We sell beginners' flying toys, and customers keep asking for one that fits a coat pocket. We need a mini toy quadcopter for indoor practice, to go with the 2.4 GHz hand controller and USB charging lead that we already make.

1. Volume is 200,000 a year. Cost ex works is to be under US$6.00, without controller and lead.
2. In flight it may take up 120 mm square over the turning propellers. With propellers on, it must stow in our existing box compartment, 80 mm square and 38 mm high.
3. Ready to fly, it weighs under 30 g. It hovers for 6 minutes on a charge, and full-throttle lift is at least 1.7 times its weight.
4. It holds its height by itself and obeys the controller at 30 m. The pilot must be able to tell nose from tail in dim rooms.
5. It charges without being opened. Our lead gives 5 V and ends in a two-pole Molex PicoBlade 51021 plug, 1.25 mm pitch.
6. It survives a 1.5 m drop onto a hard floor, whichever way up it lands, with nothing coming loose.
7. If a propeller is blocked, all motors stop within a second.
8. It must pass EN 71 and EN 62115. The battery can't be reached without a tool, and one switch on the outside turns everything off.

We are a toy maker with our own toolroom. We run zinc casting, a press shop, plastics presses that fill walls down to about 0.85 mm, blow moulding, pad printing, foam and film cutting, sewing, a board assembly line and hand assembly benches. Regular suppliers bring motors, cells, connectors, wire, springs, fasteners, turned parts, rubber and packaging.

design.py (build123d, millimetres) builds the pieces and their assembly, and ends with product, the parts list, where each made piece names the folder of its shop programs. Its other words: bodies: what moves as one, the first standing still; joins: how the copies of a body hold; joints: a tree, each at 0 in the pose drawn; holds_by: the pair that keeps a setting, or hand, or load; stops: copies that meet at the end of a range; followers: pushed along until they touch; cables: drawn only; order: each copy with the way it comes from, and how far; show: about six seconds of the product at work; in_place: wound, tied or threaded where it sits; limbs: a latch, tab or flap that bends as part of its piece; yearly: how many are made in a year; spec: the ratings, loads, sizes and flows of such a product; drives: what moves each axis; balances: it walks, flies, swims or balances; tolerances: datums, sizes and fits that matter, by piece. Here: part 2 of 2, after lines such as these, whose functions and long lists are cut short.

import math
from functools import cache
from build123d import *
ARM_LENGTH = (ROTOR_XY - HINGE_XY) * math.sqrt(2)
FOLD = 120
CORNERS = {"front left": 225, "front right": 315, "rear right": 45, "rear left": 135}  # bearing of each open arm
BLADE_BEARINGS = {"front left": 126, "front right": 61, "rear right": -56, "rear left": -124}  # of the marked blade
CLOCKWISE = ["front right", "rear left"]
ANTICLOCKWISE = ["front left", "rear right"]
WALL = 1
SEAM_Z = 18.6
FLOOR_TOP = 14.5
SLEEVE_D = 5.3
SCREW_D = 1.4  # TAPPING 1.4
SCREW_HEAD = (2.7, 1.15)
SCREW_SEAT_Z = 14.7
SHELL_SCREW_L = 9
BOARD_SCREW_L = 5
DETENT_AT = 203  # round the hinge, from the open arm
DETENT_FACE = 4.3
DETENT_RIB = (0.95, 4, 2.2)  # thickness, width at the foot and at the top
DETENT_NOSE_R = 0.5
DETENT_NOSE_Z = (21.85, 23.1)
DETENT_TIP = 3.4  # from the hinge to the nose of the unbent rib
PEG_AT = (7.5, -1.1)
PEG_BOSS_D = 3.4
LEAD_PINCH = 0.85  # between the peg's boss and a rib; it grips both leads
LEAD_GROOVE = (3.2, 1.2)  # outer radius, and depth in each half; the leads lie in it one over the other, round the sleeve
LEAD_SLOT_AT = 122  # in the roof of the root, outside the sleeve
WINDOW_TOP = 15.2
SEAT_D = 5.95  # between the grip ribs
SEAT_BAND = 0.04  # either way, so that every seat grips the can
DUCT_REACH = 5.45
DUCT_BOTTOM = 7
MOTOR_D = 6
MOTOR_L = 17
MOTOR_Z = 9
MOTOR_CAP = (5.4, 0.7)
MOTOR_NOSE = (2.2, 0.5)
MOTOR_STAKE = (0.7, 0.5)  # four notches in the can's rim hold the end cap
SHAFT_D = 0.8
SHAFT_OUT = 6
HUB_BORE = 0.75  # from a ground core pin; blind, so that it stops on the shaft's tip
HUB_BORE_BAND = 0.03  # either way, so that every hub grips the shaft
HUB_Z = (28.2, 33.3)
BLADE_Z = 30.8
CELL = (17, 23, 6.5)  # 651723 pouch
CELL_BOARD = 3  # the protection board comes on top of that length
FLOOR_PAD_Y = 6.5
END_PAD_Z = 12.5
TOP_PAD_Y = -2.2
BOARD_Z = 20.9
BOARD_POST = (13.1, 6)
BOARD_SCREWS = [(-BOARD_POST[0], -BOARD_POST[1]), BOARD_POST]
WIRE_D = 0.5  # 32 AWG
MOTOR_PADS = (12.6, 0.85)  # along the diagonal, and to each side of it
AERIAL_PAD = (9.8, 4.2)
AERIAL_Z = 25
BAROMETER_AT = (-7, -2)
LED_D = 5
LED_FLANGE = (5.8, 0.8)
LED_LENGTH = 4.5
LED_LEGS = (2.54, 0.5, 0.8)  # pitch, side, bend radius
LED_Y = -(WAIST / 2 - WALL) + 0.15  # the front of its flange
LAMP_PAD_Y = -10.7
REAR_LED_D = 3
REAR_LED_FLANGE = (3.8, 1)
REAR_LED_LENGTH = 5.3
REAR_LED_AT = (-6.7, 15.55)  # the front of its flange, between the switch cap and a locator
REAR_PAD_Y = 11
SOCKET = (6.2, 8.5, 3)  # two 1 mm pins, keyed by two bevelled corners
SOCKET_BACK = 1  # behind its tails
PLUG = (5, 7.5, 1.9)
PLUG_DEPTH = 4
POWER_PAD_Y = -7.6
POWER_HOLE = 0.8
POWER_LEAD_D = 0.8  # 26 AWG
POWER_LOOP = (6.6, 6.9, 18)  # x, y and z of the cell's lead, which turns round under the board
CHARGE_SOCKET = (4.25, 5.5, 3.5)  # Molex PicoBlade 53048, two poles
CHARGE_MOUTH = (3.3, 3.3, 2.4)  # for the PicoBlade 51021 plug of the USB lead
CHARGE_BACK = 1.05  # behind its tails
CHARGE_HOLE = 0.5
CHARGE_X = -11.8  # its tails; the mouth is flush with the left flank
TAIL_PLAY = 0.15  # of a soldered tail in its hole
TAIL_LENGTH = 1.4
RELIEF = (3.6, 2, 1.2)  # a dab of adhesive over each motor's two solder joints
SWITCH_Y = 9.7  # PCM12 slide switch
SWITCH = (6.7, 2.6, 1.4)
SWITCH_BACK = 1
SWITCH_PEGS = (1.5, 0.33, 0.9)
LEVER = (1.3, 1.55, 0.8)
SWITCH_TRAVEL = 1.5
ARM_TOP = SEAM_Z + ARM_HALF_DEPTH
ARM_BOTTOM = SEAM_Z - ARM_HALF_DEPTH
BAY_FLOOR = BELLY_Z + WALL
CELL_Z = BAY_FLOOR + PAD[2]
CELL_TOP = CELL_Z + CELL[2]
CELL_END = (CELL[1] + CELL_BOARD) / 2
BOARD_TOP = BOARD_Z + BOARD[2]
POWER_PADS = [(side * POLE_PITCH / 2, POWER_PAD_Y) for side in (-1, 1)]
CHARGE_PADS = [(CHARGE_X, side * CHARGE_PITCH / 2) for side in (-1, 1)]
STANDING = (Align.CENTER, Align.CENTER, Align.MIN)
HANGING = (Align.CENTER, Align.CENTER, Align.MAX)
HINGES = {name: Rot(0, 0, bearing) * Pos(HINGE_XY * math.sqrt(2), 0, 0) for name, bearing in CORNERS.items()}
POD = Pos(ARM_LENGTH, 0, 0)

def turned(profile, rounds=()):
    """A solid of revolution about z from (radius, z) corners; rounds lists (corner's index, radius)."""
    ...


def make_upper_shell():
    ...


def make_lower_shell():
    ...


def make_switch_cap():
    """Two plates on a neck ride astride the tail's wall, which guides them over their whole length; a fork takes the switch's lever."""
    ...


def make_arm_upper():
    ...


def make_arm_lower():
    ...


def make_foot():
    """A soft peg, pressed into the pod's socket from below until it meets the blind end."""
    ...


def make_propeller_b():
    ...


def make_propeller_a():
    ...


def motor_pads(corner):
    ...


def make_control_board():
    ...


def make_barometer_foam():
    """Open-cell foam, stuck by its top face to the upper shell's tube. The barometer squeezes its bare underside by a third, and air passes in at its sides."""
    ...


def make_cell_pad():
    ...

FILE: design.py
# ---------------------------------------------------------------- bought parts


def make_motor_can():
    """Drawn can with its central tube, two bronze bushes and the sleeve magnet; the rear face of the end cap is z = 0."""
    r, top, bush, tube = MOTOR_D / 2, MOTOR_L, SHAFT_D / 2 + 0.02, MOTOR_NOSE[0] / 2 - 0.2
    outside = [(r - 0.3, MOTOR_CAP[1]), (r, MOTOR_CAP[1]), (r, top), (MOTOR_NOSE[0] / 2, top), (MOTOR_NOSE[0] / 2, top + MOTOR_NOSE[1])]
    bore = [(bush, top + MOTOR_NOSE[1]), (bush, top - 1.2), (bush + 0.25, top - 1.2), (bush + 0.25, 5.2), (bush, 5.2), (bush, 3.8)]
    magnet = [(2.05, 3.8), (2.05, top - 1.8), (tube, top - 1.8), (tube, top - 0.35), (r - 0.3, top - 0.35)]
    with BuildPart() as can:
        add(turned(outside + bore + magnet, [(2, 0.4)]))
        with Locations((0, 0, MOTOR_CAP[1])):
            with PolarLocations(r, 4, 45):
                Box(0.3, *MOTOR_STAKE, align=STANDING, mode=Mode.SUBTRACT)
    return can.part


def make_motor_end_cap():
    """Holds the brushes and takes the tip of the shaft."""
    r, h = MOTOR_CAP[0] / 2, MOTOR_CAP[1]
    with BuildPart() as cap:
        Cylinder(r, h + 1.2, align=STANDING)
        with Locations((0, 0, h)):
            Cylinder(r - 0.6, 1.2, align=STANDING, mode=Mode.SUBTRACT)
        with Locations((0, -0.95, h), (0, 0.95, h)):  # brushes
            Box(2.4, 0.3, 1.1, align=STANDING)
    return cap.part


def make_motor_rotor():
    """Shaft, commutator and cup winding."""
    r, low, tip = SHAFT_D / 2, MOTOR_CAP[1], MOTOR_L + SHAFT_OUT
    cup = [(0.78, low + 0.3), (0.78, 2.8), (2.55, 2.8), (2.55, MOTOR_L - 1), (2.2, MOTOR_L - 1), (2.2, 3.7), (r, 3.7)]
    return turned([(0, low), (r, low), (r, low + 0.3), *cup, (r, tip - 0.1), (r - 0.1, tip), (0, tip)])


def bent_led(d, flange, length, back):
    """A round LED; the front of its flange is z = 0. At z = back its legs are bent up toward +y, into the board."""
    pitch, side, bend = LED_LEGS
    lens, up = length - flange[1], BOARD_Z + TAIL_LENGTH - SEAM_Z
    with BuildPart() as leg:
        with BuildLine(Plane.YZ):
            FilletPolyline((0, 0), (0, back), (up, back), radius=bend)
        with BuildSketch():
            Rectangle(side, side)
        sweep()
    with BuildPart() as led:
        Cylinder(flange[0] / 2, flange[1], align=HANGING)
        Cylinder(d / 2, lens - d / 2, align=STANDING)
        with Locations((0, 0, lens - d / 2)):
            Sphere(d / 2, arc_size1=0, align=STANDING)
        with Locations((-pitch / 2, 0, 0), (pitch / 2, 0, 0)):
            add(leg.part)
    return led.part


def make_nose_led():
    """5 mm straw-hat LED."""
    return bent_led(LED_D, LED_FLANGE, LED_LENGTH, LED_Y - LAMP_PAD_Y)


def make_tail_led():
    """3 mm LED."""
    return bent_led(REAR_LED_D, REAR_LED_FLANGE, REAR_LED_LENGTH, REAR_PAD_Y - REAR_LED_AT[1])


def make_cell():
    width, length, thick = CELL
    with BuildPart() as cell:
        with Locations((0, CELL_BOARD / 2, 0)):
            Box(width, length, thick, align=STANDING)
        fillet(cell.edges(), 0.8)
        with Locations((0, -length / 2 + 0.5, 1)):  # the protection board under its tape
            Box(width - 2, CELL_BOARD + 1, thick - 3, align=STANDING)
    return cell.part


def keyed_section(width, high):
    with BuildSketch(Plane.XZ) as section:
        Rectangle(width, high)
        chamfer(section.vertices().group_by(Axis.Y)[-1], high / 4)
    return section.sketch


def make_battery_socket():
    """Soldered flat under the board by its two tails; its mouth is y = 0 and faces +y."""
    width, length, high = SOCKET
    with BuildPart() as socket:
        extrude(keyed_section(width, high), amount=length, dir=(0, -1, 0))
        extrude(keyed_section(PLUG[0] - 0.02, PLUG[2] - 0.02), amount=PLUG_DEPTH, dir=(0, -1, 0), mode=Mode.SUBTRACT)
        with Locations(*((x, SOCKET_BACK - length, high / 2) for x, _ in POWER_PADS)):
            Cylinder((POWER_HOLE - TAIL_PLAY) / 2, TAIL_LENGTH, align=STANDING)
    return socket.part


def make_battery_plug():
    """On the cell's lead; the shoulder of its grip is y = 0."""
    width, length, high = PLUG
    with BuildPart() as plug:
        extrude(keyed_section(width, high), amount=PLUG_DEPTH, dir=(0, -1, 0))
        extrude(keyed_section(SOCKET[0], SOCKET[2]), amount=length - PLUG_DEPTH, dir=(0, 1, 0))
    return plug.part


def make_charge_socket():
    """Molex PicoBlade 53048 header; it hangs under z = 0 by its tails at x = 0, with its mouth toward -x."""
    (width, length, high), (mouth_width, depth, mouth_high) = CHARGE_SOCKET, CHARGE_MOUTH
    front, pin_d = CHARGE_BACK - length, CHARGE_HOLE - TAIL_PLAY
    with BuildPart() as socket:
        with Locations((CHARGE_BACK - length / 2, 0, 0)):
            Box(length, width, high, align=HANGING)
        with BuildSketch(Plane.YZ.offset(front)) as keyed:
            with Locations((0, -high / 2)):
                Rectangle(mouth_width, mouth_high)
            chamfer(keyed.vertices().group_by(Axis.Y)[-1], mouth_high / 6)
        extrude(amount=depth, mode=Mode.SUBTRACT)
        with Locations(*((front + depth, y, -high / 2) for _, y in CHARGE_PADS)):
            Box(depth - 1, pin_d, pin_d, align=(Align.MAX, Align.CENTER, Align.CENTER))
        with Locations(*((0, y, 0) for _, y in CHARGE_PADS)):
            Cylinder(pin_d / 2, TAIL_LENGTH, align=STANDING)
    return socket.part


def make_strain_relief():
    length, width, high = RELIEF
    with BuildPart() as dab:
        with BuildSketch():
            SlotOverall(length, width, rotation=90)
        extrude(amount=high)
        fillet(dab.edges().group_by(Axis.Z)[-1], high / 2)
        with Locations((0, -MOTOR_PADS[1], 0), (0, MOTOR_PADS[1], 0)):
            Cylinder(WIRE_D / 2, high, align=STANDING, mode=Mode.SUBTRACT)
    return dab.part


def make_switch_body():
    """PCM12 slide switch; it hangs under z = 0 with its lever toward +y."""
    with BuildPart() as body:
        with Locations((0, SWITCH[1] / 2 - SWITCH_BACK, 0)):
            Box(*SWITCH, align=HANGING)
        with Locations((0, SWITCH[1] - SWITCH_BACK - 0.5, -SWITCH[2] / 2)):
            Box(LEVER[0] + SWITCH_TRAVEL, 1, LEVER[2] + 0.06, mode=Mode.SUBTRACT)
        with Locations((0, SWITCH[1] / 2 - SWITCH_BACK, -SWITCH[2] / 2)):
            Box(2 * LEVER[0] + SWITCH_TRAVEL + 0.2, SWITCH[1] / 2 + 0.06, LEVER[2] + 0.06, mode=Mode.SUBTRACT)
        with Locations(*((side * SWITCH_PEGS[0], SWITCH_PEGS[1], 0) for side in (-1, 1))):
            Cylinder(SWITCH_PEGS[2] / 2 - 0.07, 0.5, align=STANDING)
    return body.part


def make_switch_lever():
    with BuildPart() as lever:
        with Locations((0, SWITCH[1] - SWITCH_BACK + (LEVER[1] - 0.97) / 2, -SWITCH[2] / 2)):
            Box(LEVER[0], LEVER[1] + 0.97, LEVER[2])
        with Locations((0, SWITCH[1] / 2 - SWITCH_BACK, -SWITCH[2] / 2)):
            Box(2 * LEVER[0], SWITCH[1] / 2, LEVER[2])
    return lever.part


def tapping_screw(length):
    r, (head_d, head_h) = SCREW_D / 2, SCREW_HEAD
    with BuildPart() as screw:
        add(turned([(0, -length), (0.15, -length), (r, 1.1 - length), (r, 0), (head_d / 2, 0), (head_d / 2, head_h), (0, head_h)], [(5, 0.5)]))
        with Locations(Pos(0, 0, head_h), Pos(0, 0, head_h) * Rot(0, 0, 90)):
            Box(1.4, 0.35, 0.6, align=HANGING, mode=Mode.SUBTRACT)
    return screw.part


def make_shell_screw():
    return tapping_screw(SHELL_SCREW_L)


def make_board_screw():
    return tapping_screw(BOARD_SCREW_L)


def xyz(place, *point):
    return [round(v, 3) for v in (place * Pos(*point)).position]


MOTORS = {name: hinge * POD * Pos(0, 0, MOTOR_Z) for name, hinge in HINGES.items()}
PROPELLERS = {name: Pos((hinge * POD).position) * Rot(0, 0, BLADE_BEARINGS[name]) for name, hinge in HINGES.items()}
CONNECTOR = Pos(0, POWER_PAD_Y - SOCKET_BACK + SOCKET[1], BOARD_Z - SOCKET[2] / 2)

if __name__ == "__main__":
    arm_upper, arm_lower, foot = make_arm_upper(), make_arm_lower(), make_foot()
    motor_can, motor_end_cap, motor_rotor = make_motor_can(), make_motor_end_cap(), make_motor_rotor()
    propeller_a, propeller_b = make_propeller_a(), make_propeller_b()
    shell_screw, board_screw = make_shell_screw(), make_board_screw()
    cell_pad, strain_relief = make_cell_pad(), make_strain_relief()
    assembly = Compound(children=[
        Location() * make_lower_shell(),  # Lower shell-1
        Location() * make_upper_shell(),  # Upper shell-1
        *[hinge * arm_lower for hinge in HINGES.values()],  # Arm lower
        *[hinge * arm_upper for hinge in HINGES.values()],  # Arm upper
        *[hinge * POD * foot for hinge in HINGES.values()],  # Foot
        *[place * motor_can for place in MOTORS.values()],  # Motor can
        *[place * motor_end_cap for place in MOTORS.values()],  # Motor end cap
        *[place * motor_rotor for place in MOTORS.values()],  # Motor rotor
        *[PROPELLERS[name] * propeller_a for name in CLOCKWISE],  # Propeller A
        *[PROPELLERS[name] * propeller_b for name in ANTICLOCKWISE],  # Propeller B
        Location((0, 0, BOARD_Z)) * make_control_board(),  # Control board-1
        Location((*BAROMETER_AT, BOARD_TOP)) * make_barometer_foam(),  # Barometer foam-1
        Location((0, SWITCH_Y, BOARD_Z)) * make_switch_body(),  # Switch body-1
        Location((-SWITCH_TRAVEL / 2, SWITCH_Y, BOARD_Z)) * make_switch_lever(),  # Switch lever-1
        Location((-SWITCH_TRAVEL / 2, 0, 0)) * make_switch_cap(),  # Switch cap-1
        *[Rot(0, 0, bearing) * Pos(MOTOR_PADS[0], 0, BOARD_TOP) * strain_relief for bearing in CORNERS.values()],  # Strain relief
        CONNECTOR * make_battery_socket(),  # Battery socket-1
        CONNECTOR * make_battery_plug(),  # Battery plug-1
        Location((CHARGE_X, 0, BOARD_Z)) * make_charge_socket(),  # Charge socket-1
        Location((0, 0, CELL_Z)) * make_cell(),  # Cell-1
        *[Location((0, side * FLOOR_PAD_Y, BAY_FLOOR)) * cell_pad for side in (-1, 1)],  # Cell pad
        *[Location((0, side * CELL_END, END_PAD_Z), (-90 * side, 0, 0)) * cell_pad for side in (-1, 1)],  # Cell pad
        Location((0, TOP_PAD_Y, CELL_TOP), (0, 0, 90)) * cell_pad,  # Cell pad-5
        Location((0, LED_Y, SEAM_Z), (90, 0, 0)) * make_nose_led(),  # Nose LED-1
        Pos(*REAR_LED_AT, SEAM_Z) * Rot(0, 0, 180) * Rot(90, 0, 0) * make_tail_led(),  # Tail LED-1
        *[hinge * Location((0, 0, SCREW_SEAT_Z), (180, 0, 0)) * shell_screw for hinge in HINGES.values()],  # Shell screw
        *[Location((*place, BOARD_TOP)) * board_screw for place in BOARD_SCREWS],  # Board screw
    ])


def lead(corners, radius):
    """A wire through (body, point) corners, each bent to the radius: the points and directions where its bends start and end."""
    points = [Vector(p) for _, p in corners]
    ways = [(b - a).normalized() for a, b in zip(points, points[1:])]
    path = [(corners[0][0], points[0], ways[0])]
    for (body, _), point, before, after in zip(corners[1:], points[1:], ways, ways[1:]):
        back = radius * math.tan(math.radians(before.get_angle(after)) / 2)
        path += [(body, point - before * back, before), (body, point + after * back, after)]
    path.append((corners[-1][0], points[-1], ways[-1]))
    path = [path[0]] + [b for a, b in zip(path, path[1:]) if (b[1] - a[1]).length > 0.05]
    return [[body, [round(v, 3) for v in point], [round(v, 3) for v in way]] for body, point, way in path]


def motor_lead(corner, k):
    """From the rear face of the end cap, under its edge and up the duct, along the beam, round the sleeve, out through the roof and in a slack bow to the board."""
    arm, hinge, side = f"{corner} arm", HINGES[corner], 1 - 2 * k
    y, duct_x, r = side * 0.3, ARM_LENGTH - DUCT_REACH + WALL + 0.3, (SLEEVE_D / 2 + LEAD_GROOVE[0]) / 2 + 0.03
    dip, run, bow = DUCT_BOTTOM + WALL + 0.4, SEAM_Z - 0.6 + y, DETENT_NOSE_Z[1] + 0.7
    out, bend = LEAD_SLOT_AT - side * 6, 4 * WIRE_D
    climb = [(out - math.degrees(bend * (1 - math.sin(t)) / r), run + bend * (1 - math.cos(t))) for t in map(math.radians, (0, 30, 60, 90))]
    pad, pinched = motor_pads(corner)[k], PEG_AT[1] + (PEG_BOSS_D + LEAD_PINCH + side * WIRE_D) / 2
    in_pod = [(ARM_LENGTH - 1, y, MOTOR_Z), (ARM_LENGTH - 2, y, dip), (duct_x, y, dip), (duct_x, y, run)]
    in_beam = [(9.9, y + 0.4, run), (PEG_AT[0] + 1, pinched, run), (2.8, 1.1, run)]
    in_root = [Vector(r, 0, z).rotate(Axis.Z, angle) for angle, z in [(46, run), (climb[0][0] - 17, run), *climb, (out, bow)]]
    in_body = [xyz(hinge, -4.8, 0.6 + y, bow + 0.1), xyz(hinge, -8.5, -1.8 + y, bow + 0.5), (pad.X, pad.Y, bow + 0.3), (pad.X, pad.Y, BOARD_TOP)]
    return lead([(arm, xyz(hinge, *p)) for p in in_pod + in_beam + in_root] + [("frame", p) for p in in_body], 3 * WIRE_D)


def cell_lead(k):
    """From the protection board up, along the top of the cell and round into the plug; the turn gives the slack to plug it in."""
    (loop_x, loop_y, loop_z), (_, plug_y, plug_z) = POWER_LOOP, xyz(CONNECTOR, 0, PLUG[1] - PLUG_DEPTH, 0)
    out, pole, start_y = (0.5 - k) * (POWER_LEAD_D + 0.2), POWER_PADS[k][0], CELL_BOARD / 2 - CELL_END
    corners = [(loop_x + out - 0.4, start_y, CELL_TOP - 2), (loop_x + out - 0.4, start_y, loop_z), (loop_x + out, loop_y + out, loop_z + 0.6), (pole, loop_y + out, plug_z), (pole, plug_y, plug_z)]
    return lead([("frame", p) for p in corners], 3 * POWER_LEAD_D + 0.1)


def detent_limb(corner):
    place = HINGES[corner] * Rot(0, 0, DETENT_AT)
    thick, wide, _ = DETENT_RIB
    ends = [xyz(place, x, side * half, 0) for x, half in ((DETENT_TIP, DETENT_NOSE_R), (DETENT_FACE, wide / 2), (DETENT_FACE + thick + 0.1, wide / 2)) for side in (-1, 1)]
    box = [[pick(p[0] for p in ends), pick(p[1] for p in ends), z] for pick, z in ((min, ARM_BOTTOM + 0.05), (max, DETENT_NOSE_Z[1] + 0.1))]
    axis = Vector(0, 1).rotate(Axis.Z, CORNERS[corner] + DETENT_AT)
    return {"name": f"{corner} detent", "of": "Lower shell-1", "box": box, "at": xyz(place, DETENT_FACE + thick / 2, 0, FLOOR_TOP), "axis": [round(v, 4) for v in axis], "range": [0, 5.5]}


UP, DOWN = [0, 0, 1], [0, 0, -1]
STOWED = 25  # the angle between a stowed propeller and its flank
MOTOR = "coreless motor 6 x 17, shaft 0.8 x 6, 3.7 V 1 A, 50000 rpm unloaded"  # two are timed clockwise and two anticlockwise
SWITCH_NAME = "slide switch PCM12 SPDT, 1.5 mm travel, 0.3 A"
BLACK = "#1d2230 plastic"
NUMBER = {name: k for k, name in enumerate(CORNERS, 1)}
PROPELLER = {name: f"Propeller {hand}-{k}" for hand, names in (("A", CLOCKWISE), ("B", ANTICLOCKWISE)) for k, name in enumerate(names, 1)}

product = {
    "name": "Folding mini toy quadcopter",
    "yearly": 200000,
    "pieces": {
        "Upper shell": {"folder": "upper_shell", "material": "ABS", "finish": BLACK},
        "Lower shell": {"folder": "lower_shell", "material": "ABS", "finish": BLACK},
        "Arm upper": {"folder": "arm_upper", "material": "ABS", "finish": BLACK},
        "Arm lower": {"folder": "arm_lower", "material": "ABS", "finish": BLACK},
        "Switch cap": {"folder": "switch_cap", "material": "ABS", "finish": BLACK},
        "Propeller A": {"folder": "propeller_a", "material": "PP", "finish": BLACK},
        "Propeller B": {"folder": "propeller_b", "material": "PP", "finish": BLACK},
        "Foot": {"folder": "foot", "material": "TPU", "finish": "clear"},
        "Control board": {"folder": "control_board", "material": "FR4", "finish": "blue"},
        "Barometer foam": {"folder": "barometer_foam", "material": "foam", "finish": "black foam"},
        "Cell pad": {"folder": "cell_pad", "material": "foam", "finish": "black foam"},
        "Motor can": {"bought": MOTOR, "material": "steel, nickel plated", "finish": "nickel", "grams": 1.55},
        "Motor end cap": {"bought": MOTOR, "material": "nylon", "finish": "white plastic", "grams": 0.05},
        "Motor rotor": {"bought": MOTOR, "material": "copper winding on a stainless shaft", "finish": "copper", "grams": 0.3},
        "Nose LED": {"bought": "white straw-hat LED 5 mm, 3 V 20 mA", "material": "epoxy", "finish": "clear", "grams": 0.15},
        "Tail LED": {"bought": "red diffused LED 3 mm, 2 V 20 mA", "material": "epoxy", "finish": "red plastic", "grams": 0.1},
        "Cell": {"bought": "lithium polymer pouch cell 651723, 3.7 V, 150 mAh, 30C, 26 long with its protection board and thermistor", "material": "foil pouch, lithium polymer", "finish": "silver foil", "grams": 4.3},  # the thermistor is on its own board, so it has two leads
        "Battery plug": {"bought": "battery plug, 2 poles, 1 mm pins, keyed, 9 A", "material": "nylon", "finish": "white plastic", "grams": 0.15},
        "Battery socket": {"bought": "battery socket for boards, right angle, 2 poles, 1 mm pins, keyed, 9 A", "material": "nylon", "finish": "white plastic", "grams": 0.2},
        "Charge socket": {"bought": "Molex PicoBlade 53048-0210 header for boards, right angle, 2 poles, 1.25 mm pitch, keyed, 1 A", "material": "nylon", "finish": "white plastic", "grams": 0.07},
        "Strain relief": {"bought": "neutral-cure silicone adhesive, one dab", "material": "silicone", "finish": "white rubber", "grams": 0.007},
        "Switch body": {"bought": SWITCH_NAME, "material": "zinc steel", "finish": "zinc steel", "grams": 0.06},
        "Switch lever": {"bought": SWITCH_NAME, "material": "nylon", "finish": "black plastic", "grams": 0.01},
        "Shell screw": {"bought": f"TAPPING {SCREW_D}x{SHELL_SCREW_L}"},
        "Board screw": {"bought": f"TAPPING {SCREW_D}x{BOARD_SCREW_L}"},
    },
    "bodies": {
        "frame": ["Lower shell-1"],
        **{f"{name} arm": [f"{piece}-{k}" for piece in ("Arm lower", "Arm upper", "Foot", "Motor can", "Motor end cap")] for name, k in NUMBER.items()},
        **{f"{name} propeller": [f"Motor rotor-{k}", PROPELLER[name]] for name, k in NUMBER.items()},
        "slider": ["Switch lever-1", "Switch cap-1"],
    },
    "joins": [
        *([f"Arm upper-{k}", f"Arm lower-{k}", "snap"] for k in NUMBER.values()),
        *([f"Motor can-{k}", f"Arm {half}-{k}", "press"] for k in NUMBER.values() for half in ("lower", "upper")),
        *([PROPELLER[name], f"Motor rotor-{k}", "press"] for name, k in NUMBER.items()),
        *([f"Foot-{k}", f"Arm lower-{k}", "press"] for k in NUMBER.values()),
        ["Barometer foam-1", "Upper shell-1", "glue"],
        *([part, "Control board-1", "solder"] for part in ("Switch body-1", "Battery socket-1", "Charge socket-1", "Nose LED-1", "Tail LED-1")),
        *([f"Strain relief-{k}", "Control board-1", "glue"] for k in NUMBER.values()),
        *([f"Cell pad-{k}", "Cell-1", "glue"] for k in range(1, 6)),  # the two at the cell's ends keep their outer liner
        *([f"Cell pad-{k}", "Lower shell-1", "glue"] for k in (1, 2)),
        ["Cell pad-5", "Battery socket-1", "glue"],
        ["Battery plug-1", "Battery socket-1", "press"],  # mostly it is the sprung pins that grip
    ],
    "joints": [
        *({"name": f"{name} fold", "type": "hinge", "on": "frame", "moves": f"{name} arm", "at": xyz(HINGES[name], 0, 0, SEAM_Z), "axis": [0, 0, 1], "range": [0, FOLD], "holds_by": [f"{name} detent", f"Arm upper-{k}"]} for name, k in NUMBER.items()),
        *({"name": f"{name} rotor", "type": "hinge", "on": f"{name} arm", "moves": f"{name} propeller", "at": xyz(MOTORS[name], 0, 0, MOTOR_L), "axis": [0, 0, 1]} for name in CORNERS),
        {"name": "power", "type": "slide", "on": "frame", "moves": "slider", "at": [0, SWITCH_Y + SWITCH[1] - SWITCH_BACK, BOARD_Z - SWITCH[2] / 2], "axis": [1, 0, 0], "range": [0, SWITCH_TRAVEL], "holds_by": ["Switch body-1", "Switch lever-1"]},
    ],
    "stops": [
        *({"joint": f"{name} fold", "at": end, "between": [f"Arm lower-{k}", "Lower shell-1"]} for name, k in NUMBER.items() for end in (0, FOLD)),
        *({"joint": "power", "at": end, "between": ["Switch lever-1", "Switch body-1"]} for end in (0, SWITCH_TRAVEL)),
    ],
    "limbs": [detent_limb(name) for name in CORNERS],
    # Each rib is drawn unbent, as moulded, so its nose reaches into the notch's flank by the preload. It presses with 0.7 N, and about 15 mN m frees an arm.
    "followers": [{"joint": f"{name} detent", "between": [f"{name} detent", f"Arm upper-{k}"], "toward": -1} for name, k in NUMBER.items()],
    # Direct drive. Full throttle: 27,000 rpm, 0.6 mN m, 0.95 A and 13 gf a propeller, twice the weight in all. Hover: 18,500 rpm, 0.28 mN m, 1.2 A from the cell.
    "drives": [{"joint": f"{name} rotor", "by": [f"Motor can-{k}", f"Motor rotor-{k}"], "rated": 0.0006, "peak": 0.0013, "speed": 27000 * 6} for name, k in NUMBER.items()],  # rated: full throttle, for a climb; peak: stall
    "balances": True,
    "tolerances": {
        **{f"Propeller {hand}": {"features": [{"at": [HUB_BORE / 2, 0, BLADE_Z], "size": [-HUB_BORE_BAND, HUB_BORE_BAND]}]} for hand in "AB"},
        **{f"Arm {half}": {"features": [{"at": xyz(POD, SEAT_D / 2, 0, z), "size": [-SEAT_BAND, SEAT_BAND]}]} for half, z in (("lower", WINDOW_TOP), ("upper", ARM_TOP))},
    },
    # VBAT: the built-in cell, 3.7 V, 4.5 A steady, by 26 AWG leads and the keyed plug in socket J1 under the board. Only the shells' four screws give a way to it.
    # Charging: 5 V from a plain USB lead, a separate product, into socket J2 in the left flank; charger U6 gives VBAT 150 mA up to 4.2 V, and lets nothing back out.
    # VSYS: VBAT through main MOSFET Q5, which slide switch SW1 works; off, it cuts motors and logic. 3.8 A at full throttle.
    # +3V0: regulator U5 from VSYS, 50 mA, for controller U1, motion sensor U2, barometer U3 and receiver U4, all on the board.
    # Motors, 0.95 A each: two 32 AWG leads to M1 (front left), M2 (front right), M3 (rear right), M4 (rear left); low-side MOSFETs Q1 to Q4.
    # A blocked rotor shows as a sag on SENSE and a turn that U2 was not asked for; U1 then cuts all four motors within half a second.
    # Tail lamp D6, red: 6 to 10 mA from VSYS through 220 ohm, soldered and switched like the nose lamp.
    # Nose lamp D5, 9 mA: soldered to the board by its own legs, switched by U1. Aerial: a 30 mm wire from U4. There is no brake, encoder or fan.
    "cables": [
        *({"d": WIRE_D, "finish": f"{colour} pvc", "through": motor_lead(name, k)} for name in CORNERS for k, colour in enumerate(("red", "blue") if name in CLOCKWISE else ("white", "black"))),
        *({"d": POWER_LEAD_D, "finish": f"{colour} silicone", "through": cell_lead(k)} for k, colour in enumerate(("red", "black"))),
        {"d": WIRE_D, "finish": "white pvc", "through": lead([("frame", (*p, z)) for p, z in ((AERIAL_PAD, BOARD_TOP), (AERIAL_PAD, AERIAL_Z), ((AERIAL_PAD[0] - 1.5, -BOARD_POST[1]), AERIAL_Z), ((-AERIAL_PAD[0] + 1.5, -BOARD_POST[1]), AERIAL_Z))], 3 * WIRE_D)},
    ],
    "order": [
        {"put": ["Lower shell-1"]},
        *(step for name, k in NUMBER.items() for step in (
            {"group": f"{name} arm", "steps": [
                {"put": [f"Arm lower-{k}"]},
                {"put": [f"Foot-{k}"], "from": DOWN, "travel": 5},
                {"put": [f"Motor can-{k}", f"Motor end cap-{k}", f"Motor rotor-{k}"], "from": UP, "travel": 15},
                {"put": [f"Arm upper-{k}"], "from": UP, "travel": 18},
            ]},
            {"put": [f"@{name} arm"], "from": UP, "travel": 22},
        )),
        {"put": ["Cell pad-1", "Cell pad-2"], "from": UP, "travel": 20},
        {"group": "battery", "steps": [
            {"put": ["Cell-1"]},
            {"put": ["Cell pad-3"], "from": [0, -1, 0], "travel": 5},
            {"put": ["Cell pad-4"], "from": [0, 1, 0], "travel": 5},
            {"put": ["Cell pad-5"], "from": UP, "travel": 5},
        ]},
        {"group": "flight controller", "steps": [
            {"put": ["Control board-1"]},
            {"put": ["Switch body-1", "Switch lever-1"], "from": DOWN, "travel": 5},
            {"put": ["Battery socket-1", "Charge socket-1", "Nose LED-1", "Tail LED-1"], "from": DOWN, "travel": 8},
            {"put": ["Battery plug-1"], "path": [[0, PLUG_DEPTH + 0.5, 0], [0, 0, -5]]},
            {"put": ["@battery"], "from": DOWN, "travel": 8},
        ]},
        {"put": ["@flight controller"], "from": UP, "travel": 20},
        {"put": ["Board screw-1", "Board screw-2"], "from": UP, "travel": 10},
        {"put": ["Switch cap-1"], "from": UP, "travel": 12},
        {"put": [f"Strain relief-{k}" for k in NUMBER.values()], "in_place": "poured"},  # once the motors' leads are soldered in, with the switch off
        {"group": "canopy", "steps": [{"put": ["Upper shell-1"]}, {"put": ["Barometer foam-1"], "from": DOWN, "travel": 10}]},
        {"put": ["@canopy"], "from": UP, "travel": 20},
        {"put": [f"Shell screw-{k}" for k in NUMBER.values()], "from": DOWN, "travel": 18},
        {"put": list(PROPELLER.values()), "from": UP, "travel": 8},
    ],
    "show": [
        {"move": {f"{name} rotor": (STOWED + CORNERS[name] - CORNERS["front left"] - FOLD - BLADE_BEARINGS[name] + 90) % 180 - 90 for name in CORNERS}, "seconds": 0.6},
        {"move": {f"{name} fold": FOLD for name in CORNERS}, "seconds": 1.2},
        {"move": {f"{name} fold": 0 for name in CORNERS}, "seconds": 1.2},
        {"move": {"power": SWITCH_TRAVEL}, "light": True, "seconds": 0.5},
        {"move": {f"{name} rotor": -2160 if name in CLOCKWISE else 2160 for name in CORNERS}, "seconds": 3, "steady": True},
    ],
    "spec": {"size": [None, None, HUB_Z[1]], "grams": 23, "volts": 3.7, "watts": 4.5, "run_hours": 0.1},
}
